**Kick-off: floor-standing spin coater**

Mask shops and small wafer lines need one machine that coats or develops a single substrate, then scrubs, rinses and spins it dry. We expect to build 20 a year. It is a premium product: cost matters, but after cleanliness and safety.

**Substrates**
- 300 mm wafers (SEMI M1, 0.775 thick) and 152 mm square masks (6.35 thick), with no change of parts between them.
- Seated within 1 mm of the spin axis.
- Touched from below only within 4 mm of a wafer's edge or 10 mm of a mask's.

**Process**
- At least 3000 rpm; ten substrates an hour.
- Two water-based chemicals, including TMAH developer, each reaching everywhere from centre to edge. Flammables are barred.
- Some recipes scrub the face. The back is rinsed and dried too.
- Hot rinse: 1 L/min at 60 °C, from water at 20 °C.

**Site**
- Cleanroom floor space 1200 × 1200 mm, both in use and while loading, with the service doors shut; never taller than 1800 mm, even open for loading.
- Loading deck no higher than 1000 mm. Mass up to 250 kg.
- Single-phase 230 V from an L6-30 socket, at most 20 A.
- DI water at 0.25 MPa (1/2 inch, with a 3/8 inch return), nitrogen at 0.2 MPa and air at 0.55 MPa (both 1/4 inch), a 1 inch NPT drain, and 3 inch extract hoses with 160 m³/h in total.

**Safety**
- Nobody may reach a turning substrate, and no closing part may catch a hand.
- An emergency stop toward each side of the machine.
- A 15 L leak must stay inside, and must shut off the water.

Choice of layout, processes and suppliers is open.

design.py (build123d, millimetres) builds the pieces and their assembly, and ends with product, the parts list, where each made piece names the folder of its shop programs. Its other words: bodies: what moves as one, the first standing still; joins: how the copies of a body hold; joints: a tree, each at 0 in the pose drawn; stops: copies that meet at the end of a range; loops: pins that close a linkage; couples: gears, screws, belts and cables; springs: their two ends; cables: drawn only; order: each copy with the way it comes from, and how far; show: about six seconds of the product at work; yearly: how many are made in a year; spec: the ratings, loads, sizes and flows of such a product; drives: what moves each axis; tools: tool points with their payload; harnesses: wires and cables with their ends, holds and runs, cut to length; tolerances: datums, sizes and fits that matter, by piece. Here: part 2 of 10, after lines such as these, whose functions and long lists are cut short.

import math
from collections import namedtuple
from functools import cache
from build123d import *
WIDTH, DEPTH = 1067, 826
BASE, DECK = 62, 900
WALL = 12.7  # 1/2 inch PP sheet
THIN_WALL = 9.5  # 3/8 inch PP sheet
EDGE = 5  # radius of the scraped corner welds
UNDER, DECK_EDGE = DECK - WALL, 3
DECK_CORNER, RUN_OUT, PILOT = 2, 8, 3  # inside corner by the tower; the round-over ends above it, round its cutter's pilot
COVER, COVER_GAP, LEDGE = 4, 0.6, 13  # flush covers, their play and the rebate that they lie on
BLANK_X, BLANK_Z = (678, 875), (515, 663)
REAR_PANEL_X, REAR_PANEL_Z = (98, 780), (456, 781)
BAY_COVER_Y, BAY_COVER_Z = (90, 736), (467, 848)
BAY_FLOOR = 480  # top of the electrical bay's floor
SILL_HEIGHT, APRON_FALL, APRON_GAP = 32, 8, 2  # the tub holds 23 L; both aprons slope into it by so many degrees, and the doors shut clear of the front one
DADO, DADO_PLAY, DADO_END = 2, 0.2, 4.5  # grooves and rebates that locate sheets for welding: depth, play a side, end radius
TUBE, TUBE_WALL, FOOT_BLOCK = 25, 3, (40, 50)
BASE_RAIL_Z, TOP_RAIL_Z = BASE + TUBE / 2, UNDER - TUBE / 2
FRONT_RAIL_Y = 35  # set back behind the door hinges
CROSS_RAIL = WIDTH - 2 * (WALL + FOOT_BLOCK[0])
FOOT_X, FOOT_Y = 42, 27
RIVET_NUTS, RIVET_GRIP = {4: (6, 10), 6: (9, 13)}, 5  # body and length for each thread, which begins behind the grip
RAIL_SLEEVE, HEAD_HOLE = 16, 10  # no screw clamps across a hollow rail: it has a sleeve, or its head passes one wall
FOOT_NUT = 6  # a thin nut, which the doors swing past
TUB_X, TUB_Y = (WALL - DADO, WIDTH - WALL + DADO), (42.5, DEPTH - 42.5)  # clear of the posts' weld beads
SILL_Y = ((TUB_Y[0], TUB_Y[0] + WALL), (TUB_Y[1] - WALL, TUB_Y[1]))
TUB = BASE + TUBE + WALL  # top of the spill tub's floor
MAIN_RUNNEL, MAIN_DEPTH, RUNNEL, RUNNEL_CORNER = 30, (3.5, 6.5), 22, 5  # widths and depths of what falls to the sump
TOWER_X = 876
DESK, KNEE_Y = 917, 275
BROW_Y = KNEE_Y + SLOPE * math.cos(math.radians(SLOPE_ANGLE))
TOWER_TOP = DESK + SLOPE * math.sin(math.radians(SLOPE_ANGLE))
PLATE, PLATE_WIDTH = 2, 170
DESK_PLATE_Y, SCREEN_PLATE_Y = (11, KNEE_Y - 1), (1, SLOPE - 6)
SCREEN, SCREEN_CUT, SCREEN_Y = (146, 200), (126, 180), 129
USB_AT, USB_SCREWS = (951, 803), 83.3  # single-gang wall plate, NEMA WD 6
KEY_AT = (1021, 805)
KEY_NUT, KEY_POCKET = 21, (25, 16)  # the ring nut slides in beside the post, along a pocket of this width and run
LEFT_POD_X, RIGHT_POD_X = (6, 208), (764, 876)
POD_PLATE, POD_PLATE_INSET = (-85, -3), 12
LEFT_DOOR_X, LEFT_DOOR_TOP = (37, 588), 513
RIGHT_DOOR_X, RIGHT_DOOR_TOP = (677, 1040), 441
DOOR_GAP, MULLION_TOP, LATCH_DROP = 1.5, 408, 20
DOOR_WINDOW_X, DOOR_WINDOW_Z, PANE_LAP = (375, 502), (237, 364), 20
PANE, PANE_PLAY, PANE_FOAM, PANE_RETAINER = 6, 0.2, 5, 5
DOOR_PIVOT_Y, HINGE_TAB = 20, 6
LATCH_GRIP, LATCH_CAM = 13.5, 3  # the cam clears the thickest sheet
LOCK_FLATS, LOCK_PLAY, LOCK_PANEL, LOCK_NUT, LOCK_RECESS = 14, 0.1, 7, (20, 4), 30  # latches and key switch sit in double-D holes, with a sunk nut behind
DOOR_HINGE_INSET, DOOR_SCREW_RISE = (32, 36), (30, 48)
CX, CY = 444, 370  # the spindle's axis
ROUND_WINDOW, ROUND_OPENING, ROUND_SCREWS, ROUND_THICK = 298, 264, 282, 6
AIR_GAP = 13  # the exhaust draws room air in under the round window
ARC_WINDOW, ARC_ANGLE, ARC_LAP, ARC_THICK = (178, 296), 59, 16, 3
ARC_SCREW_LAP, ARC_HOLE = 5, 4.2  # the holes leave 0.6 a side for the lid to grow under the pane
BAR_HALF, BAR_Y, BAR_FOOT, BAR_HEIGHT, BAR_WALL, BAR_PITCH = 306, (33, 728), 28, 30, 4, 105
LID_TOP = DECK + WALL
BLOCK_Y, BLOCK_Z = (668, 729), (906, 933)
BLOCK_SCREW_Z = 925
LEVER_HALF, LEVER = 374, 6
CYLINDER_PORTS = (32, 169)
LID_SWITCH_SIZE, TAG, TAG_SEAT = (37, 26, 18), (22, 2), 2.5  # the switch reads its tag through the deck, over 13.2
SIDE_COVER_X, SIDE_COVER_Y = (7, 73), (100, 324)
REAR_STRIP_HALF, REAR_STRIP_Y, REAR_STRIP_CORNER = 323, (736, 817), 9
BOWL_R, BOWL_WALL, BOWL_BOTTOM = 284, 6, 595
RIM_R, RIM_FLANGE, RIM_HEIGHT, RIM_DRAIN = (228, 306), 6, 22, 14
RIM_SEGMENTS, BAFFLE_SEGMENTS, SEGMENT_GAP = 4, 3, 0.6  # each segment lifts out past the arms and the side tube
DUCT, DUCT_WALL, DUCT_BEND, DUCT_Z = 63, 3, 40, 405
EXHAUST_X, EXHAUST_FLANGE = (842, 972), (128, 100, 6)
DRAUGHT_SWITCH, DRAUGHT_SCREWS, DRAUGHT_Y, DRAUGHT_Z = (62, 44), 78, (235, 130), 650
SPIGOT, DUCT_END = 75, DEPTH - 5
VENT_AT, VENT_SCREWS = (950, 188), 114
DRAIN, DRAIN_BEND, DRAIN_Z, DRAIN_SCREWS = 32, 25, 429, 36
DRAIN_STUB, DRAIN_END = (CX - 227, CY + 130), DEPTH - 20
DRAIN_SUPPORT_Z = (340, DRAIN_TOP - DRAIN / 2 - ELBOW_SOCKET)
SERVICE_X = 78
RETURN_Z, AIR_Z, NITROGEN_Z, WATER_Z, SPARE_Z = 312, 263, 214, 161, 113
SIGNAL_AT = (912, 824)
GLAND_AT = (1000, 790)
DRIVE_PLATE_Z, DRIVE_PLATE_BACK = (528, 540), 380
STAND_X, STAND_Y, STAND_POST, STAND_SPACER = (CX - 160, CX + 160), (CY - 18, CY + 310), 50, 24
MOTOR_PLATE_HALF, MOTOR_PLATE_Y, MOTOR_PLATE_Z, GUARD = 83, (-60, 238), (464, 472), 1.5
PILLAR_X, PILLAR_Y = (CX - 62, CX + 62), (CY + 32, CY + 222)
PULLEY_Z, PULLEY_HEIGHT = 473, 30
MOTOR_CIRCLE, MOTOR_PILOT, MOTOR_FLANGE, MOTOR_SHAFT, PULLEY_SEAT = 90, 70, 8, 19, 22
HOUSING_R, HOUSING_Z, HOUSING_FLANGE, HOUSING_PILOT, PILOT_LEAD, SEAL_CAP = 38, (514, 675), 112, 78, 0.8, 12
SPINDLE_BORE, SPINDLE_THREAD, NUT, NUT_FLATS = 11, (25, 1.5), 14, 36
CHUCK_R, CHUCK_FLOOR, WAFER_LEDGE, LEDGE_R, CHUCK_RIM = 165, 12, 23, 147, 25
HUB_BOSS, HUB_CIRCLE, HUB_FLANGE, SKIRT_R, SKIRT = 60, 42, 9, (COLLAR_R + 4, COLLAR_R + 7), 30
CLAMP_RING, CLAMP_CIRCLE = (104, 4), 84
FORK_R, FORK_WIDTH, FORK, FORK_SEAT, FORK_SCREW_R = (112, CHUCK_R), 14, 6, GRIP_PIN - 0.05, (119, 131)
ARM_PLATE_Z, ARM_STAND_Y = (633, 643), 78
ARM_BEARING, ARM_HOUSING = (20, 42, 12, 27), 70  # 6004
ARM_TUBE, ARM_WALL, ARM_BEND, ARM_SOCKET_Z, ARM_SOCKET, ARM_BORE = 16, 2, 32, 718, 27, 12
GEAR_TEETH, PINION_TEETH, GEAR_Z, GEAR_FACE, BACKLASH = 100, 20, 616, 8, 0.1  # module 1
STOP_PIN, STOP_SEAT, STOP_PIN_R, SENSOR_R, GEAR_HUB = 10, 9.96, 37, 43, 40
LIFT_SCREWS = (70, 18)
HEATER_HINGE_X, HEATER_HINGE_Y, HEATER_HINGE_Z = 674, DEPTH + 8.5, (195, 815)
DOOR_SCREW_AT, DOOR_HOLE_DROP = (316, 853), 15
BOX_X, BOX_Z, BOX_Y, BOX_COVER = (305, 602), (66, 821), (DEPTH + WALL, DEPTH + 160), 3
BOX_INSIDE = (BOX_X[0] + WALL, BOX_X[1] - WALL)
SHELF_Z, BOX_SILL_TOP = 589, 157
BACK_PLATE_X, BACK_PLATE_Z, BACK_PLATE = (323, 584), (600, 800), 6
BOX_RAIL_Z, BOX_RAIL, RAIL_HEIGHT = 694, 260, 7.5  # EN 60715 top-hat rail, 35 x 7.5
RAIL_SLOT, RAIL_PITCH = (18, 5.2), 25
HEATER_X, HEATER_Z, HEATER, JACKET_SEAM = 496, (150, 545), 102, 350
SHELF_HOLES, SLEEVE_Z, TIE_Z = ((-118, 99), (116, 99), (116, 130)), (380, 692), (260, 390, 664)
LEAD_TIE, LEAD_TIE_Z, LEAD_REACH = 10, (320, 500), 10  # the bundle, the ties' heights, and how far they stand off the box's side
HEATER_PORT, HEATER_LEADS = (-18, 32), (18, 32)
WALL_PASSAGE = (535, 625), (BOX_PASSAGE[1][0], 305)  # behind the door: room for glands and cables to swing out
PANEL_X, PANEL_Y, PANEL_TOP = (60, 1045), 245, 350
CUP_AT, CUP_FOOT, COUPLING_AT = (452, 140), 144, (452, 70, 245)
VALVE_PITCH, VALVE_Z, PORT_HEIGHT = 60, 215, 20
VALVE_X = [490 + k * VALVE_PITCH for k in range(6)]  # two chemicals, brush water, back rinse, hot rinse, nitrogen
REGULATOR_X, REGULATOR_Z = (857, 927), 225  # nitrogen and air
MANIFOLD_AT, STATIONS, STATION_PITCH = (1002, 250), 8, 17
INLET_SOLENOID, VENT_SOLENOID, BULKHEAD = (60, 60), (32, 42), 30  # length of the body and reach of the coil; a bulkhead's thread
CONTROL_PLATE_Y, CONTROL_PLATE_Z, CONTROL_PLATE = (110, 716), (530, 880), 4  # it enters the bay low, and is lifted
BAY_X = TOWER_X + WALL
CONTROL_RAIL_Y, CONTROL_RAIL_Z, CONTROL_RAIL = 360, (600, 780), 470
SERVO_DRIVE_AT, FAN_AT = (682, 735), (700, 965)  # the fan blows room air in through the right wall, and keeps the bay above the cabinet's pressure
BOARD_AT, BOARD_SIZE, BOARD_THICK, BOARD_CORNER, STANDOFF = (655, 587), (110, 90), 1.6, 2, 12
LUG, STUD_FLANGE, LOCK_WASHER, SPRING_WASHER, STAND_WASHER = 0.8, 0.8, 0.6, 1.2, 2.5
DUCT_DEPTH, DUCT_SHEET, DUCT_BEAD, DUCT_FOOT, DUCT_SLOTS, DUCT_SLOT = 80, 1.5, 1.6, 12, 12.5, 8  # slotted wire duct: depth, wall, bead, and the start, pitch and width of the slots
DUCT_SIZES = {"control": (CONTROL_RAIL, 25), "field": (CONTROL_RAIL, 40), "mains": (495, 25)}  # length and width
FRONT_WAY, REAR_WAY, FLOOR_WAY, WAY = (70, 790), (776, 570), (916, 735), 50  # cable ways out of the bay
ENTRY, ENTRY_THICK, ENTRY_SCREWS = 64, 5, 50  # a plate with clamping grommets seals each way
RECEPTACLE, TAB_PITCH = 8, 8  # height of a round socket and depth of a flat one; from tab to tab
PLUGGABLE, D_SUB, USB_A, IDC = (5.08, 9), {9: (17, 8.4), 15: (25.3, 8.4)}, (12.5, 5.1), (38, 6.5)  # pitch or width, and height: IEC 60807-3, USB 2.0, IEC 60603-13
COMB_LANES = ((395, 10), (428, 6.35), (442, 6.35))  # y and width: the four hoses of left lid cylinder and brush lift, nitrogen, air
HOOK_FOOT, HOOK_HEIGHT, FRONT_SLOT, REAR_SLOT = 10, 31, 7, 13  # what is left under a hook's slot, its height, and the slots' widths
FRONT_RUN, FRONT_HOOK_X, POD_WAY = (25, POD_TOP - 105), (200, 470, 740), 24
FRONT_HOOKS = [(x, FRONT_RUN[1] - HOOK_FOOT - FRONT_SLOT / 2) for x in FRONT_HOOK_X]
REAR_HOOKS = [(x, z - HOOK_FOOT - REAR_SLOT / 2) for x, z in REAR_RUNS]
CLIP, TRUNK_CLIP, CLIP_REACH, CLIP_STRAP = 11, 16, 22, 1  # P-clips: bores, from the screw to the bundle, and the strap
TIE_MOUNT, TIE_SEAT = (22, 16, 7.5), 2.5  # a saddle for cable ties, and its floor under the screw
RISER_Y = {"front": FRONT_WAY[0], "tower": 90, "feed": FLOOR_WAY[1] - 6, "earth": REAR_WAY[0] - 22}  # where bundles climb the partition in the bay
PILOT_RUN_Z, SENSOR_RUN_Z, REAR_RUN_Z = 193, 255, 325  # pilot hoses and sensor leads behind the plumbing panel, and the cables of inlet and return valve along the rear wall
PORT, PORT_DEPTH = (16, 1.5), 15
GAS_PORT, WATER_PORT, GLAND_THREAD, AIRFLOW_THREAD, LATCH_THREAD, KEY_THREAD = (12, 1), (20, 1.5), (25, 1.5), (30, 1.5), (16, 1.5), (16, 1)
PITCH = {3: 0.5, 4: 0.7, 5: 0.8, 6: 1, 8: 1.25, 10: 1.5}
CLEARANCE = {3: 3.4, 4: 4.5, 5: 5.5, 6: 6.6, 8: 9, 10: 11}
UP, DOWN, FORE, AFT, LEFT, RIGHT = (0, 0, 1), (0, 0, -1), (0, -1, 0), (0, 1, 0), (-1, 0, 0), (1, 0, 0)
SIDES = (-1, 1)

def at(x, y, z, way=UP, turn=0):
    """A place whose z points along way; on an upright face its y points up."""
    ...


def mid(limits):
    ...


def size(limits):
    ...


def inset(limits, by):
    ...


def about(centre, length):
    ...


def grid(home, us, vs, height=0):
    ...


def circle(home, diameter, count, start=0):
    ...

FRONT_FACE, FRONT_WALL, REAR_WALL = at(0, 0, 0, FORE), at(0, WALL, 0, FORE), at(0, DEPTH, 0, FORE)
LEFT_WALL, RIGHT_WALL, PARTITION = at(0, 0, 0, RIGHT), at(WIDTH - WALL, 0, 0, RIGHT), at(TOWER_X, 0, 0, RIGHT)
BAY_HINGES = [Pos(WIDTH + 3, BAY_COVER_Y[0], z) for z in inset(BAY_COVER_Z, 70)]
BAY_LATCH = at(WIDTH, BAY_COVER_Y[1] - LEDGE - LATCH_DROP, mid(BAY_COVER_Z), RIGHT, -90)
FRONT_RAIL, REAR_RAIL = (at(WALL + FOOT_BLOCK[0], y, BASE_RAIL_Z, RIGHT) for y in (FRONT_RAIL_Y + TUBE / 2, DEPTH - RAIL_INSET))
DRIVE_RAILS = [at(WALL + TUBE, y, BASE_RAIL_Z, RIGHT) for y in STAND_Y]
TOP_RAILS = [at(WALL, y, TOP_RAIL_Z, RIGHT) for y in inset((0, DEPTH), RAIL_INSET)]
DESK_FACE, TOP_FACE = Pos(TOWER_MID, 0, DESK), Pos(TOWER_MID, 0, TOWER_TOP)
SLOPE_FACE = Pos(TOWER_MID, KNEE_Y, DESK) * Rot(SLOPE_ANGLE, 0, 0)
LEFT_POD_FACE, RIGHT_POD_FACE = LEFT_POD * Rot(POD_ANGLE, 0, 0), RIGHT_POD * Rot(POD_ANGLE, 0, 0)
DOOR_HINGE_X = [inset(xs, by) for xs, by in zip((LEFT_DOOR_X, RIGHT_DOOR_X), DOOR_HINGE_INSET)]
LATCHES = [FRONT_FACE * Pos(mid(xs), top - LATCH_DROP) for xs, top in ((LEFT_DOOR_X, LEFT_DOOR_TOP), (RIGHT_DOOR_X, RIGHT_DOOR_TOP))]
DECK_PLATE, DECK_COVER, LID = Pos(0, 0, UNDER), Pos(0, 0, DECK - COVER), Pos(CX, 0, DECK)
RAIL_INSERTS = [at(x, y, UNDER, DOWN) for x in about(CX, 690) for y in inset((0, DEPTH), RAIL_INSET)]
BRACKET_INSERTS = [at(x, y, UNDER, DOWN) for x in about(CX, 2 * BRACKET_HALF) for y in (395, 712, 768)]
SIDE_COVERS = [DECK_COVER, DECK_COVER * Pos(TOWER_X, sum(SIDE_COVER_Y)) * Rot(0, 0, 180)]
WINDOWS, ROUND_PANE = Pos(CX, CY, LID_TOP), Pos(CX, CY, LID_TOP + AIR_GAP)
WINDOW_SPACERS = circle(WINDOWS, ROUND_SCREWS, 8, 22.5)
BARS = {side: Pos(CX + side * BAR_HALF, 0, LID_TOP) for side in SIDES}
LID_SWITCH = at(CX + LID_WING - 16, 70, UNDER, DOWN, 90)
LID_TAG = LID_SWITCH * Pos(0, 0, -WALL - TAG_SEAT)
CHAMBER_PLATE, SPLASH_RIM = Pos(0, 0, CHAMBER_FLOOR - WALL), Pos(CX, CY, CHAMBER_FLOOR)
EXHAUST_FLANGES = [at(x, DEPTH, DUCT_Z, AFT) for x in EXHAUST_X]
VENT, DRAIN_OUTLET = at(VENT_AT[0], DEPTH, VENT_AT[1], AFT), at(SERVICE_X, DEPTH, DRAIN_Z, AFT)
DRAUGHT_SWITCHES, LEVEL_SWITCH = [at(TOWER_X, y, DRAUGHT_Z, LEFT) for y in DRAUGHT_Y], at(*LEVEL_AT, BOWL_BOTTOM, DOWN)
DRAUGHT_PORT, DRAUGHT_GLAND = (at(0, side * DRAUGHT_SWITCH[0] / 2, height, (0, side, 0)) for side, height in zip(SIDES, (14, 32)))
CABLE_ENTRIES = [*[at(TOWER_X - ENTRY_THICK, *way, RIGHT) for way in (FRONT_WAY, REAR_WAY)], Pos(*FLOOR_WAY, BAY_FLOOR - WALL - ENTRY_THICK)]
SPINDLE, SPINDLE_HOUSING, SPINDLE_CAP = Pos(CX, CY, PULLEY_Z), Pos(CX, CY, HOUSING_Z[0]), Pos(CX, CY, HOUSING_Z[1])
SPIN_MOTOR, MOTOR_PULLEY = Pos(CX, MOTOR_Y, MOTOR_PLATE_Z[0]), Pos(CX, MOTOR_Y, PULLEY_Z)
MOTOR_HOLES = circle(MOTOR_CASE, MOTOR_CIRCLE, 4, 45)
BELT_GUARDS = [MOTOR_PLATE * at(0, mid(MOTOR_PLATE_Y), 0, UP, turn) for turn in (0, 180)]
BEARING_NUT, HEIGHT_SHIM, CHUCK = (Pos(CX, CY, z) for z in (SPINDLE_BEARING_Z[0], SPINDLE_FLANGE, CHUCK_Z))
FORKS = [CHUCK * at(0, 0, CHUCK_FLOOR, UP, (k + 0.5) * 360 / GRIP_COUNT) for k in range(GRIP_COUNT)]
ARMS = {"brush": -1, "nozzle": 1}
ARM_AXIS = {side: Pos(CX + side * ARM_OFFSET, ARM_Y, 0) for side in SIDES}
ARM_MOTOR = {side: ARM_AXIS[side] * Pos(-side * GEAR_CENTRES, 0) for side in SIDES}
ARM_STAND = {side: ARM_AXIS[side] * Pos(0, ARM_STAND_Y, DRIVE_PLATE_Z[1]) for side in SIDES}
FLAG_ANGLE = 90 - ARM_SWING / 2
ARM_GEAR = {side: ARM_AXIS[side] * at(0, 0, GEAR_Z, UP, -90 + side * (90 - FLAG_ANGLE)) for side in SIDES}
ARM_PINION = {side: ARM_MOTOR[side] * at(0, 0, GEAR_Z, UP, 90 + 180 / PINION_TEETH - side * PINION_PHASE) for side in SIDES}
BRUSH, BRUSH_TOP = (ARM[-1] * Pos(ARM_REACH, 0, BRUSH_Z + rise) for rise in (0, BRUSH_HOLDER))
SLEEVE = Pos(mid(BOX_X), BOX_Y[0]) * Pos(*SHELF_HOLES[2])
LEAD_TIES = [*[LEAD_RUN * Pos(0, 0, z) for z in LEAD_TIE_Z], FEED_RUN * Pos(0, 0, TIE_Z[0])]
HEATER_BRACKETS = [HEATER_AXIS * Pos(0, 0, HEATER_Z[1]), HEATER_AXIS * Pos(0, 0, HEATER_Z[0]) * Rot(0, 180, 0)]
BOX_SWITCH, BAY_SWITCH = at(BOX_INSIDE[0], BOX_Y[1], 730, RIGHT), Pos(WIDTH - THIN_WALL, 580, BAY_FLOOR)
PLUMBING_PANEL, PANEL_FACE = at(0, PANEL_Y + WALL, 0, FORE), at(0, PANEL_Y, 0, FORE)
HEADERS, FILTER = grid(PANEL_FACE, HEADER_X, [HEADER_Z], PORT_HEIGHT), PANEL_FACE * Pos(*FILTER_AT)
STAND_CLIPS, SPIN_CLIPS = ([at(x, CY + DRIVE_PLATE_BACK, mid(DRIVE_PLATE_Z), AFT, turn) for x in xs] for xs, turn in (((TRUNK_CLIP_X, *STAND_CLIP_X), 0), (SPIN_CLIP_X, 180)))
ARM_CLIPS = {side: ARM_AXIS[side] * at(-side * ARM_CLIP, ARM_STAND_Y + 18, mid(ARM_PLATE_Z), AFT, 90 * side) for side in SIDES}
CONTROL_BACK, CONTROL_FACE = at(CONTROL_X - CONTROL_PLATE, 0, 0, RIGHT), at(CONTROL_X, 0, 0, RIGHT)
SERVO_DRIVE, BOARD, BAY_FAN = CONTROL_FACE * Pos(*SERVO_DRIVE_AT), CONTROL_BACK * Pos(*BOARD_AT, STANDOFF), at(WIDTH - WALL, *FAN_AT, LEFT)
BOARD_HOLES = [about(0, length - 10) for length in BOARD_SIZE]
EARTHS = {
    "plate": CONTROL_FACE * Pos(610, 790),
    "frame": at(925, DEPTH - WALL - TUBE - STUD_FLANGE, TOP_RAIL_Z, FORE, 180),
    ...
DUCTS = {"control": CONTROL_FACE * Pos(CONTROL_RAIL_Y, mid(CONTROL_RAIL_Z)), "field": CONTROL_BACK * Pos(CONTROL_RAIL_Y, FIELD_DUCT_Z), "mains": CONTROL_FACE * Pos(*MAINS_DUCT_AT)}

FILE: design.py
# The tie mounts on each face; the bundle runs along a mount's x.
TIES = {
    "bay": {f"{name} {n}": at(BAY_X, RISER_Y[name], z, RIGHT, 90)
            for name, zs in (("front", (560, 680)), ("tower", (560, 735)), ("feed", (800, 620)), ("earth", (800, 650))) for n, z in enumerate(zs, 1)},
    "partition": {"switches": at(TOWER_X, 160, 775, LEFT), "level": at(TOWER_X, mid(DRAUGHT_Y), 610, LEFT, 90),
                  **{f"right lid {n}": at(TOWER_X, 380, z, LEFT, 90) for n, z in enumerate((500, 640), 1)}},
    "cheek": {f"cheek {n}": at(BAY_X, y, z, RIGHT) for n, (y, z) in enumerate(((312, 897), (420, 915), (540, 945)), 1)},
    "floor": {f"floor {n}": at(FLOOR_WAY[0], y, BAY_FLOOR - WALL, DOWN, 90) for n, y in enumerate((620, 495, 380, 240), 1)},
    "rear wall": {f"rear {n}": at(x, DEPTH - WALL, REAR_RUN_Z, FORE) for n, x in enumerate((840, 560, 280), 1)},
    "left wall": {f"left lid {n}": at(WALL, COMB_LANES[0][0], z, RIGHT, 90) for n, z in enumerate((240, 640), 1)},
    "panel": {f"{name} {n}": at(x, PANEL_Y + WALL, z, AFT) for name, xs, z in (("pilots", (880, 745, 625), PILOT_RUN_Z), ("sensors", (870, 760), SENSOR_RUN_Z)) for n, x in enumerate(xs, 1)},
    "door": {"door": at(400, BOX_Y[0], 562, AFT)},
    "box side": {"box side": at(BOX_INSIDE[0], 890, 665, RIGHT, 90)},
    "hinge side": {"hinge side": at(BOX_INSIDE[1], 941, 635, LEFT, 90)},
}
TIE_MOUNTS = {name: place for ties in TIES.values() for name, place in ties.items()}
# The mouths of sockets, each in its unit's own frame: the plug comes out along z, and its pins lie along x.
SERVO_SOCKETS = {
    "mains": at(-10, 78, 30, AFT), "monitor": at(-10, 78, 58, AFT), "encoder": at(0, -78, 88, FORE), "motor": at(0, -78, 116, FORE),
    "torque off": at(-30, -45, 20, LEFT), "command": at(-30, -40, 50, LEFT),
}
SCREEN_SOCKETS = {name: at(x, 50, -34, DOWN) for name, x in (("supply", -38), ("link", 0), ("usb", 38))}
SPIN_SOCKETS = {name: at(x, 56 + RECEPTACLE, -90, AFT) for name, x in (("encoder", -12), ("motor", 10))}
STEPPER_SOCKETS = {name: at(x, 21 + RECEPTACLE, 56, AFT) for name, x in (("encoder", -10), ("motor", 10))}
MANIFOLD_SOCKETS = {"coils": at(-16, 100, 17, AFT), "commons": at(24, 100 + RECEPTACLE, 17, AFT)}
HEATER_HEAD = Pos(*HEATER_LEADS, size(HEATER_Z) + 12)
HEATER_GLAND, HEATER_SOCKET = HEATER_HEAD * at(14, 0, 0, RIGHT), HEATER_HEAD * Rot(0, 0, -48.5) * at(11 + RECEPTACLE, 0, 0, RIGHT)  # the element's leads, and the sensors' plug
SOCKETS = {
    "controller": Pos(40, -6, 83), "usb plate": at(0, 0, -28, DOWN), "key switch": at(0, 0, -40 - RECEPTACLE, DOWN), "fan": at(40, -20, 17, RIGHT),
    "lid switch": Pos(0, 0, LID_SWITCH_SIZE[2] + RECEPTACLE), "cover switch": at(-33.5, 16, 6.5, AFT), "home sensor": Pos(0, 0, 24), "lift": at(42 + RECEPTACLE, 0, 25, RIGHT),
    "pressure switch": DRAUGHT_GLAND * Pos(0, 0, 14), "level switch": Pos(0, 0, 18 + RECEPTACLE), "airflow switch": at(0, 0, -44 - RECEPTACLE, DOWN), "flow switch": at(13 + RECEPTACLE, 0, 48, RIGHT),
    **{name: at(0, reach + RECEPTACLE, length / 2, AFT) for name, (length, reach) in (("inlet valve", INLET_SOLENOID), ("vent valve", VENT_SOLENOID))},
}
# The mouths of push-in fittings, likewise. Six stations work a pilot each, the seventh both sides of the lift, and the eighth both sides of both lid cylinders.
AIR_PORTS = {(n, k): at(8 * (k - 1.5), (n - (STATIONS - 1) / 2) * STATION_PITCH, 0, DOWN) for n, count in enumerate((1, 1, 1, 1, 1, 1, 2, 4)) for k in range(count)}
AIR_SUPPLY, PILOT_PORT = AIR_PORTS[0, 0] * Pos(24, 0), at(0, -25, 52, FORE)
LIFT_PORTS = [at(x, 33, z, DOWN) for x, z in ((-8, 2), (8, 36))]
LID_PORTS, REGULATOR_PORTS = [at(0, 30, z, AFT) for z in CYLINDER_PORTS], [at(side * 27, -22, 25, FORE) for side in SIDES]


def on_box_rail(x):
    return at(x, BOX_Y[0] + BACK_PLATE + RAIL_HEIGHT, BOX_RAIL_Z, AFT)


def on_control_rail(row, y):
    return CONTROL_FACE * Pos(y, CONTROL_RAIL_Z[row], RAIL_HEIGHT)


# What clips on the rails; tiers are its clamps one behind the other, step is the drop from the nose to the terminals, handle stands out of the nose or is sunk into it.
Device = namedtuple("Device", "place width height depth poles tiers step handle", defaults=(1, 18, 0))
BREAKER, STEPPER_DRIVE, MAIN_CONTACTOR = (36, 90, 70, 2, 1, 24, 9), (34, 118, 76, 4, 3, 10), (45, 85, 92, 5, 3, 22, -3)
SAFETY_RELAY, SLIM_RELAY, END_STOP = (45, 100, 114, 6, 3, 42), (22.5, 100, 114, 3, 4, 42), (9.5, 44, 35, 1, 0, 8, 0)
END_STOPS = [on_control_rail(row, y) for row, ys in enumerate(((136, 588), (130, 584))) for y in ys]
DEVICES = {
    "earth terminals": Device(on_box_rail(579.5), 6.2, 56, 42, 1, 1, 8),
    "heater breaker": Device(on_box_rail(558), *BREAKER),
    "heater contactor": Device(on_box_rail(510), 55, 120, 116, 3, 2, 40),
    "solid-state relay": Device(on_box_rail(459), 45, 100, 80, 3, 2),
    "mains terminals": Device(on_control_rail(1, CONTROL_RAIL_Y + 14.5 * DUCT_SLOTS), 6 * DUCT_SLOTS, 90, 80, 6, 4, 8),
    "main breaker": Device(on_control_rail(1, 485), *BREAKER),
    "earth-leakage switch": Device(on_control_rail(1, 442), *BREAKER),
    "main contactor": Device(on_control_rail(1, 401), *MAIN_CONTACTOR),
    "second contactor": Device(on_control_rail(1, 355), *MAIN_CONTACTOR),
    "standstill monitor": Device(on_control_rail(1, 320), *SLIM_RELAY),
    "safety supply": Device(on_control_rail(1, 289), 35, 90, 58, 4),
    "control supply": Device(on_control_rail(1, 235), 63, 125, 113, 5, 1, 41),
    "supply terminals": Device(on_control_rail(1, 166.5), 5 * DUCT_SLOTS, 84, 66, 10, 2, 12),
    "controller": Device(on_control_rail(0, 517.5), 130, 100, 75, 20, 3, 12, -1),
    "nozzle drive": Device(on_control_rail(0, 434), *STEPPER_DRIVE),
    "brush drive": Device(on_control_rail(0, 399), *STEPPER_DRIVE),
    "two-hand relay": Device(on_control_rail(0, 369.5), *SLIM_RELAY),
    "lid relay": Device(on_control_rail(0, 335), *SAFETY_RELAY),
    "safety relay": Device(on_control_rail(0, 289.5), *SAFETY_RELAY),
    "safety terminals": Device(on_control_rail(0, CONTROL_RAIL_Y - 12.5 * DUCT_SLOTS), 10 * DUCT_SLOTS, 70, 56, 20, 2, 8),
}


# ---------------------------------------------------------------- fastenings

# Each place is the face that the head bears on; the same places drill the pieces and set the screws.
Screws = namedtuple("Screws", "head d length places")
SUNK, BUTTON = "Countersunk screw", "Button screw"
# With a nylon patch: on what turns or shakes, and where PP is clamped to metal and may creep
LOCKED, LOCKED_BUTTON, CAP, SET = (f"Thread lock {head} screw" for head in ("countersunk", "button", "cap", "set"))
STANDARD = {SUNK: "ISO10642", LOCKED: "ISO10642", BUTTON: "ISO7380", LOCKED_BUTTON: "ISO7380", CAP: "ISO4762", SET: "ISO4026"}
OVER = Rot(180, 0, 0)


def from_behind(xs, zs, y=DEPTH):
    return [at(x, y, z, AFT) for x in xs for z in zs]


def from_below(places):
    return [place * OVER for place in places]


ARC_SCREWS = ([(ARC_WINDOW[0] + ARC_SCREW_LAP, k * (ARC_ANGLE - 2) / 2) for k in range(-2, 3)]
              + [(ARC_WINDOW[1] - ARC_SCREW_LAP, k * (ARC_ANGLE - 1.2) / 3) for k in range(-3, 4)]
              + [(r, side * (ARC_ANGLE - 1.2)) for r in (219, 255) for side in SIDES])
PANE_SCREWS = [(mid(DOOR_WINDOW_X) + u * (size(DOOR_WINDOW_X) / 2 + PANE_LAP + 6), mid(DOOR_WINDOW_Z) + v * (size(DOOR_WINDOW_Z) / 2 + PANE_LAP + 6))
               for u in (-1, 0, 1) for v in (-1, 0, 1) if u or v]
SIDE_COVER_SCREWS = [(51, y) for y in inset(SIDE_COVER_Y, 13)] + [(15, mid(SIDE_COVER_Y) + k * 66) for k in (-1, 0, 1)]

SCREWS = {
    "front wall": Screws(LOCKED, 6, 25, grid(FRONT_FACE, (284, 485, 686), [TOP_RAIL_Z])),
    "rear wall": Screws(LOCKED, 6, 25, from_behind((162, 458, 754), [TOP_RAIL_Z])),
    "deck": Screws(CAP, 5, 10, [place * Pos(0, 0, TUBE_WALL) for place in RAIL_INSERTS]),
    "blank cover": Screws(SUNK, 3, 12, grid(FRONT_FACE, inset(BLANK_X, 24), inset(BLANK_Z, 5.5))),
    "rear panel": Screws(SUNK, 4, 12, from_behind((*inset(REAR_PANEL_X, 7), mid(REAR_PANEL_X)), inset(REAR_PANEL_Z, 7))),
    **{name: Screws(BUTTON, 4, 10, [hinge * at(-1, side * 15, z, RIGHT) for hinge in BAY_HINGES for z in (-20, 20)])
       for name, side in (("bay hinges", -1), ("bay cover", 1))},
    "usb plate": Screws(SUNK, 3, 16, grid(FRONT_FACE, USB_AT[:1], about(USB_AT[1], USB_SCREWS), 5)),
    "desk plate": Screws(BUTTON, 4, 10, grid(DESK_FACE, about(0, PLATE_WIDTH - 18), inset(DESK_PLATE_Y, 10), PLATE)),
    "screen plate": Screws(BUTTON, 4, 10, grid(SLOPE_FACE, about(0, PLATE_WIDTH - 18), inset(SCREEN_PLATE_Y, 9), PLATE)),
    "screen": Screws(BUTTON, 3, 6, from_below(grid(SLOPE_FACE, about(0, 100), about(SCREEN_Y, SCREEN[1] - 10)))),
    "left pod plate": Screws(BUTTON, 3, 10, grid(LEFT_POD_FACE, (19, size(LEFT_POD_X) / 2, size(LEFT_POD_X) - 19), inset(POD_PLATE, 6), PLATE)),
    "right pod plate": Screws(BUTTON, 3, 10, grid(RIGHT_POD_FACE, (19, size(RIGHT_POD_X) - 19), inset(POD_PLATE, 6), PLATE)),
    "left door": Screws(LOCKED, 4, 20, grid(FRONT_FACE * Pos(0, BASE), DOOR_HINGE_X[0], DOOR_SCREW_RISE)),
    "right door": Screws(LOCKED, 4, 20, grid(FRONT_FACE * Pos(0, BASE), DOOR_HINGE_X[1], DOOR_SCREW_RISE)),
    "door hinges": Screws(LOCKED_BUTTON, 4, 16, [at(x + side * reach, FRONT_RAIL_Y - HINGE_TAB, BASE_RAIL_Z, FORE)
                                                 for reach in (19, 33) for xs in DOOR_HINGE_X for x, side in zip(xs, (1, -1))]),
    "door pane": Screws(BUTTON, 3, 12, [at(x, WALL + PANE_RETAINER, z, AFT) for x, z in PANE_SCREWS]),
    **{f"{door} cam": Screws(LOCKED_BUTTON, 5, 12, [latch * Pos(0, 0, -LATCH_GRIP - LATCH_CAM) * OVER])
       for door, latch in zip(("left", "right", "bay"), (*LATCHES, BAY_LATCH))},
    "side covers": Screws(SUNK, 4, 12, [home * Pos(x, y, COVER) for home in SIDE_COVERS for x, y in SIDE_COVER_SCREWS]),
    "rear strip": Screws(SUNK, 4, 12, grid(LID, [k * 96 for k in range(-3, 4)], [807]) + grid(LID, about(0, 2 * REAR_STRIP_HALF - 18), (745, 790))),
    "round window": Screws(BUTTON, 4, 30, [place * Pos(0, 0, AIR_GAP + ROUND_THICK) for place in WINDOW_SPACERS]),
    "arc window": Screws(BUTTON, 3, 10, [WINDOWS * Pos(*polar(r, angle - 90), ARC_THICK) for r, angle in ARC_SCREWS]),
    "lid bars": Screws(SUNK, 4, 12, [BARS[side] * Pos(side * 16, BAR_Y[0] + 15 + k * BAR_PITCH, BAR_WALL) for side in SIDES for k in range(6)]),
    "block tops": Screws(SUNK, 4, 30, [BARS[side] * Pos(side * 16, mid(BLOCK_Y), BLOCK_Z[1] - LID_TOP) for side in SIDES]),

    "block sides": Screws(LOCKED_BUTTON, 6, 16, [at(CX + side * BAR_HALF, y, BLOCK_SCREW_Z, (-side, 0, 0)) for side in SIDES for y in inset(BLOCK_Y, 13)]),
    "levers": Screws(LOCKED, 5, 20, [at(CX + side * (LEVER_HALF + LEVER / 2), y, z, (side, 0, 0)) for side in SIDES for y, z in ((699, 926), (720, 913))]),
    "hinge brackets": Screws(CAP, 5, 25, [place * Pos(0, 0, 18) for place in BRACKET_INSERTS]),
    "lid switch": Screws(BUTTON, 3, 25, grid(LID_SWITCH, (-11, 11), [0], LID_SWITCH_SIZE[2])),
    "lid tag": Screws(SUNK, 3, 8, [LID_TAG * Pos(0, 0, TAG[1])]),
    "splash rim": Screws(SUNK, 4, 14, circle(SPLASH_RIM * Pos(0, 0, RIM_FLANGE), 2 * BOWL_R + 26, 2 * RIM_SEGMENTS, 90 / RIM_SEGMENTS)),
    "exhaust flanges": Screws(BUTTON, 5, 16, [place for home in EXHAUST_FLANGES for place in grid(home, (-53, 53), (-12, 26), EXHAUST_FLANGE[2])]),
    "vent flange": Screws(BUTTON, 5, 25, grid(VENT, about(0, VENT_SCREWS), [0])),
    "drain outlet": Screws(SUNK, 4, 25, grid(DRAIN_OUTLET, about(0, DRAIN_SCREWS), about(0, DRAIN_SCREWS))),
    "stand feet": Screws(CAP, 10, 60, from_below(grid(Pos(), STAND_X, STAND_Y, BASE - STAND_WASHER))),
    "stand heads": Screws(CAP, 8, 20, grid(Pos(), STAND_X, STAND_Y, DRIVE_PLATE_Z[1])),
    "pillar heads": Screws(CAP, 6, 25, grid(Pos(), PILLAR_X, PILLAR_Y, DRIVE_PLATE_Z[1])),
    "pillar feet": Screws(CAP, 6, 25, from_below(grid(Pos(), PILLAR_X, PILLAR_Y, MOTOR_PLATE_Z[0]))),
    "spin motor": Screws(BUTTON, 5, 25, [hole * Pos(0, 0, size(MOTOR_PLATE_Z) + SPRING_WASHER) for hole in MOTOR_HOLES]),
    "belt guards": Screws(LOCKED_BUTTON, 4, 10, [home * at(side * (MOTOR_PLATE_HALF + GUARD), 30, size(MOTOR_PLATE_Z) / 2, (side, 0, 0)) for home in BELT_GUARDS for side in SIDES]),
    "spindle housing": Screws(CAP, 6, 25, from_below(circle(SPINDLE_HOUSING, 96, 4, 45))),
    "seal cap": Screws(CAP, 4, 20, circle(SPINDLE_CAP * Pos(0, 0, SEAL_CAP), 65, 4)),
    "bearing nut": Screws(SET, 4, 5, [BEARING_NUT * at(0, SPINDLE_THREAD[0] / 2 + 5, -8, AFT)]),
    "spindle pulley": Screws(SET, 5, 8, [SPINDLE * at(0, PULLEY_SEAT / 2 + 8, PULLEY_HEIGHT - 5, AFT)]),
    "motor pulley": Screws(SET, 5, 8, [MOTOR_PULLEY * at(0, MOTOR_SHAFT / 2 + 8, PULLEY_HEIGHT - 5, AFT)]),
    "chuck": Screws(LOCKED, 6, 25, circle(CHUCK * Pos(0, 0, CHUCK_FLOOR), HUB_CIRCLE, 2)),
    "clamp ring": Screws(LOCKED, 4, 16, circle(CHUCK * Pos(0, 0, CHUCK_FLOOR), CLAMP_CIRCLE, 6, 30)),
    "forks": Screws(LOCKED, 4, 16, [place for fork in FORKS for place in grid(fork, FORK_SCREW_R, [0], FORK)]),
    "brush holder": Screws(CAP, 3, 14, circle(BRUSH_TOP * Pos(0, 0, 4), 33, 3)),
    "hinge leaves": Screws(SUNK, 3, 10, grid(REAR_WALL, (HEATER_HINGE_X - 18, HEATER_HINGE_X - 34), [z + rise for z in HEATER_HINGE_Z for rise in (8, 24)])),
    "hinge bases": Screws(BUTTON, 5, 25, grid(REAR_WALL, [HEATER_HINGE_X], [z - drop for z in HEATER_HINGE_Z for drop in (8, 24)], WALL + SPRING_WASHER)),
    "box cover": Screws(BUTTON, 4, 12, from_behind(about(mid(BOX_X), 148), (*inset(BOX_Z, WALL / 2), SHELF_Z), BOX_Y[1] + BOX_COVER)
                        + from_behind(inset(BOX_X, WALL / 2), (140, 445, 747), BOX_Y[1] + BOX_COVER)),
    "back plate": Screws(BUTTON, 4, 16, from_behind(inset(BACK_PLATE_X, 9), inset(BACK_PLATE_Z, 9), BOX_Y[0] + BACK_PLATE)),
    "box rail": Screws(BUTTON, 4, 16, grid(on_box_rail(mid(BOX_X)), (-91, 91), [0], 1 - RAIL_HEIGHT)),
    "box switch": Screws(BUTTON, 3, 20, grid(BOX_SWITCH, (-45, -23), [0], 13)),
    "cable ties": Screws(BUTTON, 3, 10, [at(BOX_INSIDE[1], SLEEVE.position.Y, z - 11, LEFT) * Pos(0, 0, 3) for z in TIE_Z[1:]]),
    "lead ties": Screws(BUTTON, 3, 10, [tie * at(LEAD_REACH, 0, -11, LEFT) * Pos(0, 0, 3) for tie in LEAD_TIES]),
    "cable clips": Screws(LOCKED_BUTTON, 4, 10, [clip * Pos(0, 0, CLIP_STRAP) for clip in STAND_CLIPS + SPIN_CLIPS]),
    **{f"{face} ties": Screws(BUTTON, 4, 10, [place * Pos(0, 0, TIE_SEAT) for place in ties.values()]) for face, ties in TIES.items()},
    "bay switch": Screws(BUTTON, 3, 20, grid(BAY_SWITCH, (-45, -23), [0], 13)),
    "heater ends": Screws(BUTTON, 6, 10, [place for home in HEATER_BRACKETS for place in grid(home, (-25, 25), [0], 3 + LOCK_WASHER)]),
    "heater brackets": Screws(BUTTON, 5, 14, from_behind(about(HEATER_X, 50), inset(HEATER_Z, -20), BOX_Y[0] + 3)),
    "valves": Screws(BUTTON, 4, 12, [place for x in VALVE_X for place in grid(PANEL_FACE, about(x, 48), [VALVE_Z], 4)]),
    "regulators": Screws(BUTTON, 4, 12, [place for x in REGULATOR_X for place in grid(PANEL_FACE, about(x, 52), [REGULATOR_Z + 14], 4)]),
    "manifold": Screws(BUTTON, 4, 12, grid(PANEL_FACE, MANIFOLD_AT[:1], about(MANIFOLD_AT[1], 156), 4)),
    "filter": Screws(BUTTON, 4, 12, grid(FILTER, (-15, 15), [16], 4)),
    "coupling bracket": Screws(BUTTON, 4, 12, grid(PANEL_FACE, [COUPLING_AT[0] + 20], (310, 335), 3)),
    "control plate": Screws(BUTTON, 4, 12, grid(CONTROL_FACE, (CONTROL_PLATE_Y[0] + 8, 630), (CONTROL_PLATE_Z[0] + 6, 825))),
    "control rails": Screws(BUTTON, 4, 6, grid(CONTROL_FACE, about(CONTROL_RAIL_Y, 17 * RAIL_PITCH), CONTROL_RAIL_Z, 1)),
    **{f"{name} duct": Screws(BUTTON, 4, screw, grid(DUCTS[name], about(0, DUCT_SIZES[name][0] - 20), [0], DUCT_SHEET)) for name, screw in (("control", 6), ("mains", 6), ("field", 10))},
    "servo drive": Screws(BUTTON, 4, 8, grid(SERVO_DRIVE, [0], about(0, 172), 3)),
    "board": Screws(BUTTON, 3, 6, grid(BOARD, *BOARD_HOLES, BOARD_THICK)),
    "bay fan": Screws(BUTTON, 4, 35, grid(BAY_FAN, about(0, 71.5), about(0, 71.5), 25)),
    **{f"{name} entry": Screws(BUTTON, 4, 12, from_below(grid(entry, about(0, ENTRY_SCREWS), about(0, ENTRY_SCREWS))))
       for name, entry in zip(("front", "rear", "floor"), CABLE_ENTRIES)},
    "pressure switches": Screws(BUTTON, 4, 12, [place for home in DRAUGHT_SWITCHES for place in grid(home, about(0, DRAUGHT_SCREWS), [0], 4)]),
    "stand earth": Screws(BUTTON, 5, 12, [EARTHS["stand"] * Pos(0, 0, LUG + LOCK_WASHER)]),
}
for arm, side in ARMS.items():
    SCREWS |= {
        f"{arm} stand foot": Screws(CAP, 5, 20, from_below(grid(ARM_STAND[side], *(about(0, pitch) for pitch in LIFT_SCREWS), -size(DRIVE_PLATE_Z)))),
        f"{arm} stand head": Screws(CAP, 5, 20, grid(ARM_STAND[side], *(about(0, pitch) for pitch in LIFT_SCREWS), ARM_PLATE_Z[1] - DRIVE_PLATE_Z[1])),
        f"{arm} housing": Screws(CAP, 4, 20, from_below(circle(ARM_AXIS[side] * Pos(0, 0, ARM_PLATE_Z[0]), 52, 4, 45))),
        f"{arm} motor": Screws(CAP, 3, 14, from_below(grid(ARM_MOTOR[side], about(0, 31), about(0, 31), ARM_PLATE_Z[0]))),  # NEMA 17
        f"{arm} gear": Screws(SET, 6, 10, [ARM_GEAR[side] * at(-ARM_BEARING[0] / 2 + 1 - 10, 0, -7, LEFT)]),
        f"{arm} flag": Screws(LOCKED_BUTTON, 4, 8, [ARM_GEAR[side] * Pos(*polar(SENSOR_R, side * FLAG_ANGLE), GEAR_FACE)]),
        f"{arm} pinion": Screws(SET, 3, 5, [ARM_PINION[side] * at(2 + 5, 0, GEAR_FACE + 3.5, RIGHT)]),
        f"{arm} clip": Screws(LOCKED_BUTTON, 4, 10, [ARM_CLIPS[side] * Pos(0, 0, CLIP_STRAP)]),
        f"{arm} tube": Screws(SET, 5, 8, [ARM_GEAR[side] * at(-ARM_TUBE / 2 - 8, 0, ARM_SOCKET_Z + rise - GEAR_Z, LEFT) for rise in (7, 20)]),
    }

# ---------------------------------------------------------------- features

CUT = Mode.SUBTRACT
STANDING, HANGING = (Align.CENTER, Align.CENTER, Align.MIN), (Align.CENTER, Align.CENTER, Align.MAX)


def span(us, vs, radius=0, mode=Mode.ADD):
    """A rectangle between limits, in the open sketch."""
    with Locations((mid(us), mid(vs))):
        if radius:
            RectangleRounded(abs(size(us)), abs(size(vs)), radius, mode=mode)
        else:
            Rectangle(abs(size(us)), abs(size(vs)), mode=mode)


def pad(xs, ys, zs, radius=0, mode=Mode.ADD):
    """A rectangle extruded between two heights."""
    with BuildSketch(Plane.XY.offset(zs[0])) as outline:
        span(xs, ys, radius)
    extrude(outline.sketch, size(zs), dir=UP, mode=mode)


def boss(diameter, zs, *centres, mode=Mode.ADD):
    with Locations(*(centres or [(0, 0)])), Locations((0, 0, zs[0])):
        Cylinder(diameter / 2, size(zs), align=STANDING, mode=mode)


def bore(diameter, zs, *centres):
    boss(diameter, zs, *centres, mode=CUT)


def flats(across, zs, count=6, mode=Mode.ADD):
    with BuildSketch(Plane.XY.offset(zs[0])) as outline:
        RegularPolygon(across / 2, count, major_radius=False)
    extrude(outline.sketch, size(zs), dir=UP, mode=mode)


def section(*points, plane=Plane.XZ):
    """A closed outline; on XZ it is the half section (radius, height) of a turned piece."""
    with BuildSketch(plane) as outline:
        Polygon(*points, align=None)
    return outline.sketch


def corners(sketch, *points):
    return [sketch.vertices().sort_by_distance((*point, 0))[0] for point in points]


def clearance_holes(home, *names):
    for screws in map(SCREWS.get, names):
        with Locations(*[home.inverse() * place for place in screws.places]):
            if screws.head in (SUNK, LOCKED):
                CounterSinkHole(CLEARANCE[screws.d] / 2, 1.12 * screws.d, screws.length, 90)
            else:
                Cylinder(CLEARANCE[screws.d] / 2, screws.length, align=HANGING, mode=CUT)


def tapped_holes(home, *names, above=0, beyond=0):
    """Threads that run three pitches past the screw's tip, or beyond that to go through; they start above a sunken set screw."""
    for screws in map(SCREWS.get, names):
        with Locations(*[home.inverse() * place * Pos(0, 0, above) for place in screws.places]):
            Cylinder(screws.d / 2, above + screws.length + 3 * PITCH[screws.d] + beyond, align=HANGING, mode=CUT)


def round_socket(thread, *mouths):
    """The threaded collar of a circular connector: M8 and M12 to IEC 61076-2, or M17."""
    boss(thread, (-RECEPTACLE - 1, 0), *mouths)
    bore(thread - 2.5, (-2, 0), *mouths)


def flat_socket(mouth, width, height):
    with Locations(mouth):
        Box(width, height, RECEPTACLE, align=HANGING, mode=CUT)
        Box(width - 4, 1, RECEPTACLE, align=HANGING)  # its row of contacts


def tabs(root, count):
    """Tabs 2.8 x 0.8 for push-on terminals, to IEC 61210."""
    with Locations(root), GridLocations(TAB_PITCH, 0, count, 1):
        Box(2.8, 0.8, 7, align=STANDING)


def terminal_socket(mouth, poles):
    flat_socket(mouth, poles * PLUGGABLE[0], PLUGGABLE[1])


def hatch(us, vs, rebate):
    """An opening in a wall, with the rebate that its flush cover lies in."""
    pad(us, vs, rebate, EDGE, CUT)
    pad(inset(us, LEDGE), inset(vs, LEDGE), (0, WALL), 8, CUT)


def dado(us, vs, face):
    """The groove for a sheet's edge, in the face at that height; it runs on past the sheet by its end radius."""
    spare = (DADO_END, DADO_PLAY) if size(us) > size(vs) else (DADO_PLAY, DADO_END)
    pad(inset(us, -spare[0]), inset(vs, -spare[1]), about(face, 2 * DADO), DADO_END, CUT)


def runnel(head, foot, width):
    """A straight groove whose floor falls from its head to its foot."""
    run = Vector(foot) - Vector(head)
    level = Vector(run.X, run.Y)
    with BuildSketch(Plane((*head[:2], foot[2] - 1), x_dir=level, z_dir=UP)) as outline:
        span((0, level.length), about(0, width), RUNNEL_CORNER)
    floor = Plane(head, z_dir=run.cross(Vector(UP).cross(level)))
    add(split(extrude(outline.sketch, WALL, dir=UP, mode=Mode.PRIVATE), floor, mode=Mode.PRIVATE), mode=CUT)


def lock_barrel(diameter, play=0, mode=Mode.ADD, place=Pos()):
    """A threaded barrel with two flats; with play, the double-D hole that keeps it from turning."""
    with BuildSketch(Plane(place)) as outline:
        Circle(diameter / 2 + 1.5 * play)
        Rectangle(LOCK_FLATS + play, 2 * diameter, mode=Mode.INTERSECT)
        if play:
            fillet(outline.vertices(), 2.5)
    extrude(outline.sketch, WALL, dir=-Plane(place).z_dir, mode=mode)


def latch_seat(place):
    lock_barrel(LATCH_THREAD[0], LOCK_PLAY, CUT, place)
    bore(LOCK_RECESS, (-WALL, -LOCK_PANEL), place)


def plate(us, vs, thickness, home=None, screws=None, radius=0):
    with BuildPart() as piece:
        pad(us, vs, (0, thickness), radius)
        if screws:
            clearance_holes(home, screws)
    return piece.part


def flush_cover(us, vs, home, screws, corner=EDGE):
    return plate(inset(us, COVER_GAP), inset(vs, COVER_GAP), COVER, home, screws, corner)


def sleeve(outside, inside, length):
    with BuildPart() as piece:
        with BuildSketch():
            Circle(outside / 2)
            Circle(inside / 2, mode=CUT)
        extrude(amount=length)
    return piece.part


def turned(*points, eased=(), by=0.5):
    """A half section (radius, height) turned about z, with chamfers at the corners eased."""
    with BuildPart() as piece:
        with BuildSketch(Plane.XZ) as outline:
            Polygon(*points, align=None)
            if eased:
                chamfer(corners(outline, *eased), by)
        revolve(axis=Axis.Z)
    return piece.part


def bent_tube(outside, wall, radius, *points):
    """A tube that starts upward and is bent in the XZ plane."""
    with BuildPart() as piece:
        with BuildLine(Plane.XZ) as path:
            FilletPolyline(*points, radius=radius)
        with BuildSketch(Plane.XY.offset(points[0][1])):
            Circle(outside / 2)
            Circle(outside / 2 - wall, mode=CUT)
        sweep(path=path.line)
    return piece.part


# ---------------------------------------------------------------- frame


def under_heads(depth, *names):
    return [place * Pos(0, 0, -depth) for name in names for place in SCREWS[name].places]


# Holes in the rails: diameter, depth, and where they enter
WALL_NUTS = (RIVET_NUTS[6][0], TUBE_WALL, under_heads(WALL, "front wall", "rear wall"))
HINGE_NUTS = (RIVET_NUTS[4][0], TUBE_WALL, under_heads(HINGE_TAB, "door hinges"))
SLEEVE_SEATS = (RAIL_SLEEVE, TUBE, under_heads(STAND_WASHER, "stand feet"))
DECK_HOLES = [(*sizes, under_heads(TUBE_WALL - TUBE, "deck")) for sizes in ((CLEARANCE[5], TUBE), (HEAD_HOLE, TUBE_WALL))]


def frame_tube(length, home=None, *holes):
    with BuildPart() as tube:
        with BuildSketch():
            RectangleRounded(TUBE, TUBE, TUBE_WALL)
            Rectangle(TUBE - 2 * TUBE_WALL, TUBE - 2 * TUBE_WALL, mode=CUT)
        extrude(amount=length)
        for diameter, depth, places in holes:
            bore(diameter, (-depth, 0), *[home.inverse() * place for place in places])
    return tube.part


def make_rivet_nut(d):
    outside, length = RIVET_NUTS[d]
    with BuildPart() as nut:
        boss(outside, (-length, 0))
        bore(d, (-length, 0))
        bore(d + 1, (-RIVET_GRIP, 0))
    return nut.part


def make_rail_sleeve():
    """Its chamfers take the welds, which are dressed flush under the tub."""
    inside, outside = CLEARANCE[10] / 2, RAIL_SLEEVE / 2
    return turned((inside, 0), (outside, 0), (outside, TUBE), (inside, TUBE), eased=[(outside, 0), (outside, TUBE)], by=1.5)


def make_base_side_rail():
    return frame_tube(DEPTH - 2 * (WALL + FOOT_BLOCK[1]))


def make_base_front_rail():
    return frame_tube(CROSS_RAIL, FRONT_RAIL, HINGE_NUTS)


def make_base_rear_rail():
    return frame_tube(CROSS_RAIL)


def make_base_drive_rail():
    return frame_tube(WIDTH - 2 * (WALL + TUBE), DRIVE_RAILS[0], SLEEVE_SEATS)


def make_frame_post():
    return frame_tube(UNDER - BASE - 2 * TUBE)


def make_top_front_rail():
    return frame_tube(WIDTH - 2 * WALL, TOP_RAILS[0], WALL_NUTS, *DECK_HOLES)


def make_top_rear_rail():
    return frame_tube(WIDTH - 2 * WALL, TOP_RAILS[1], WALL_NUTS, *DECK_HOLES)


def make_top_side_rail():
    return frame_tube(DEPTH - 2 * (WALL + TUBE))


def make_foot_block():
    with BuildPart() as block:
        with BuildSketch():
            with Locations((WALL - FOOT_X, WALL - FOOT_Y)):
                Rectangle(*FOOT_BLOCK, align=Align.MIN)
            Circle(6, mode=CUT)  # M12 for the foot
        extrude(amount=TUBE / 2, both=True)
    return block.part


def make_levelling_foot():
    with BuildPart() as foot:
        revolve(section((0, 0), (22.5, 0), (22.5, 3), (20, 6), (12, 9), (6, 9), (6, BASE + 22), (0, BASE + 22)), Axis.Z)
        flats(19, (9, 19))
    return foot.part


def hexagon_nut(across, zs, hole):
    with BuildPart() as nut:
        rim = across / 2
        revolve(section((hole / 2, zs[0]), (rim, zs[0]), (rim + 2.5, zs[0] + 2), (rim + 2.5, zs[1] - 2), (rim, zs[1]), (hole / 2, zs[1])), Axis.Z)
        flats(across, zs, mode=Mode.INTERSECT)
    return nut.part


def make_foot_nut():
    return hexagon_nut(18, (0, FOOT_NUT), 12)


# ---------------------------------------------------------------- cabinet


def end_wall(top, outside, hooks):
    """The front or rear wall, which rises into the tower; outside is the height of its outer face."""
    shoulder = UNDER + RUN_OUT - PILOT / 2
    with BuildPart() as wall:
        with BuildSketch() as outline:
            Polygon((0, BASE), (WIDTH, BASE), (WIDTH, top), (TOWER_X, top), (TOWER_X, shoulder), (0, shoulder), align=None)
            fillet(corners(outline, (WIDTH, top), (TOWER_X, top)), EDGE + 1)
            fillet(corners(outline, (TOWER_X, shoulder)), PILOT / 2)
        extrude(amount=WALL)
        fillet(wall.edges().filter_by_position(Axis.Z, outside, outside).filter_by(lambda edge: edge.center().Y > BASE + 1), EDGE)
        pad((-WALL, TOWER_X), (UNDER, DECK), (0, WALL), DECK_CORNER, CUT)
        dado((TOWER_X, TOWER_X + WALL), (BAY_FLOOR - WALL, UNDER - TUBE), WALL - outside)
        for x, z in hooks:
            dado((x, x + THIN_WALL), (z, z + HOOK_HEIGHT), WALL - outside)
    return wall.part


def make_front_wall():
    with BuildPart() as wall:
        add(end_wall(DESK, WALL, FRONT_HOOKS))
        with BuildSketch():
            span(inset(LEFT_DOOR_X, -DOOR_GAP), (0, LEFT_DOOR_TOP + DOOR_GAP), 3)
            span(inset(RIGHT_DOOR_X, -DOOR_GAP), (0, RIGHT_DOOR_TOP + DOOR_GAP), 3)
            span((LEFT_DOOR_X[1], RIGHT_DOOR_X[0]), (0, MULLION_TOP))
            span(about(USB_AT[0], 40), about(USB_AT[1], 50), EDGE)
        extrude(amount=WALL, mode=CUT)
        hatch(BLANK_X, BLANK_Z, (WALL - COVER, WALL))
        lock_barrel(KEY_THREAD[0], LOCK_PLAY, CUT, Pos(*KEY_AT, WALL))
        with BuildSketch() as pocket, Locations((KEY_AT[0] - KEY_POCKET[1] / 2, KEY_AT[1])):
            SlotCenterToCenter(*KEY_POCKET[::-1])
        extrude(pocket.sketch, WALL - LOCK_PANEL, dir=UP, mode=CUT)
        bore(POD_WAY, (0, WALL), *[(mid(xs), FRONT_RUN[1]) for xs in (LEFT_POD_X, RIGHT_POD_X)])  # cable ways into the pods
        clearance_holes(FRONT_WALL, "front wall")
        tapped_holes(FRONT_WALL, "blank cover", "usb plate", beyond=WALL)
    return wall.part


MULLION_X = (LEFT_DOOR_X[1] + DOOR_GAP, RIGHT_DOOR_X[0] - DOOR_GAP)


def make_door_mullion():
    return plate(MULLION_X, (BASE, MULLION_TOP), WALL)


def make_rear_wall():
    with BuildPart() as wall:
        add(end_wall(TOWER_TOP, 0, REAR_HOOKS))
        hatch(REAR_PANEL_X, REAR_PANEL_Z, (0, COVER))
        bore(SPIGOT + 0.5, (0, WALL), VENT_AT, *[(x, DUCT_Z) for x in EXHAUST_X])
        for diameter, z in ((38, DRAIN_Z), (PORT[0], RETURN_Z), (GAS_PORT[0], AIR_Z), (GAS_PORT[0], NITROGEN_Z), (WATER_PORT[0], WATER_Z), (13, SPARE_Z)):
            bore(diameter, (0, WALL), (SERVICE_X, z))
        pad(*WALL_PASSAGE, (0, WALL), 10, CUT)
        bore(28, (0, WALL), SIGNAL_AT)
        bore(3.4, (0, WALL), *grid(Pos(*SIGNAL_AT), (-16, 16), (-11, 11)))
        bore(GLAND_THREAD[0], (0, WALL), GLAND_AT)
        bore(7, (0, WALL), DOOR_SCREW_AT)  # heat-set insert M6
        clearance_holes(REAR_WALL, "rear wall", "vent flange", "drain outlet", "hinge bases")
        tapped_holes(REAR_WALL, "rear panel", "exhaust flanges", beyond=WALL)
        tapped_holes(REAR_WALL, "rear wall ties")
    return wall.part


def tub_dadoes(face):
    dado(TUB_Y, (TUB - WALL, TUB), face)
    for ys in SILL_Y:
        dado(ys, (TUB - DADO, TUB + SILL_HEIGHT), face)

def make_left_wall():
    with BuildPart() as wall:
        pad(inset((0, DEPTH), WALL), (BASE, UNDER), (0, WALL))
        tub_dadoes(WALL)
        dado(about(DRAIN_STUB[1], WALL), DRAIN_SUPPORT_Z, WALL)
        tapped_holes(LEFT_WALL, "left wall ties")
    return wall.part


def tower_side(bottom, outside):
    """A side of the tower, with the outer edge of its skyline rounded."""
    with BuildPart() as wall:
        with BuildSketch():
            Polygon((WALL, bottom), (DEPTH - WALL, bottom), (DEPTH - WALL, TOWER_TOP), (BROW_Y, TOWER_TOP), (KNEE_Y, DESK), (WALL, DESK), align=None)
        extrude(amount=WALL)
        rim = wall.edges().filter_by_position(Axis.Z, outside, outside)
        fillet(rim.filter_by(lambda edge: edge.bounding_box().min.Y > DESK - 1), EDGE + 1)
    return wall.part


def make_right_wall():
    with BuildPart() as wall:
        add(tower_side(BASE, WALL))
        hatch(BAY_COVER_Y, BAY_COVER_Z, (WALL - THIN_WALL, WALL))
        tub_dadoes(0)
        with BuildSketch() as inlet, Locations(FAN_AT), GridLocations(10, 0, 6, 1):
            SlotOverall(60, 6.5, 90)
        extrude(inlet.sketch, WALL, dir=UP, mode=CUT)
        tapped_holes(RIGHT_WALL, "bay hinges")
        tapped_holes(RIGHT_WALL, "bay fan", beyond=WALL)
    return wall.part


def make_tower_cheek():
    with BuildPart() as cheek:
        add(tower_side(UNDER, 0))
        tapped_holes(PARTITION, "cheek ties")
    return cheek.part
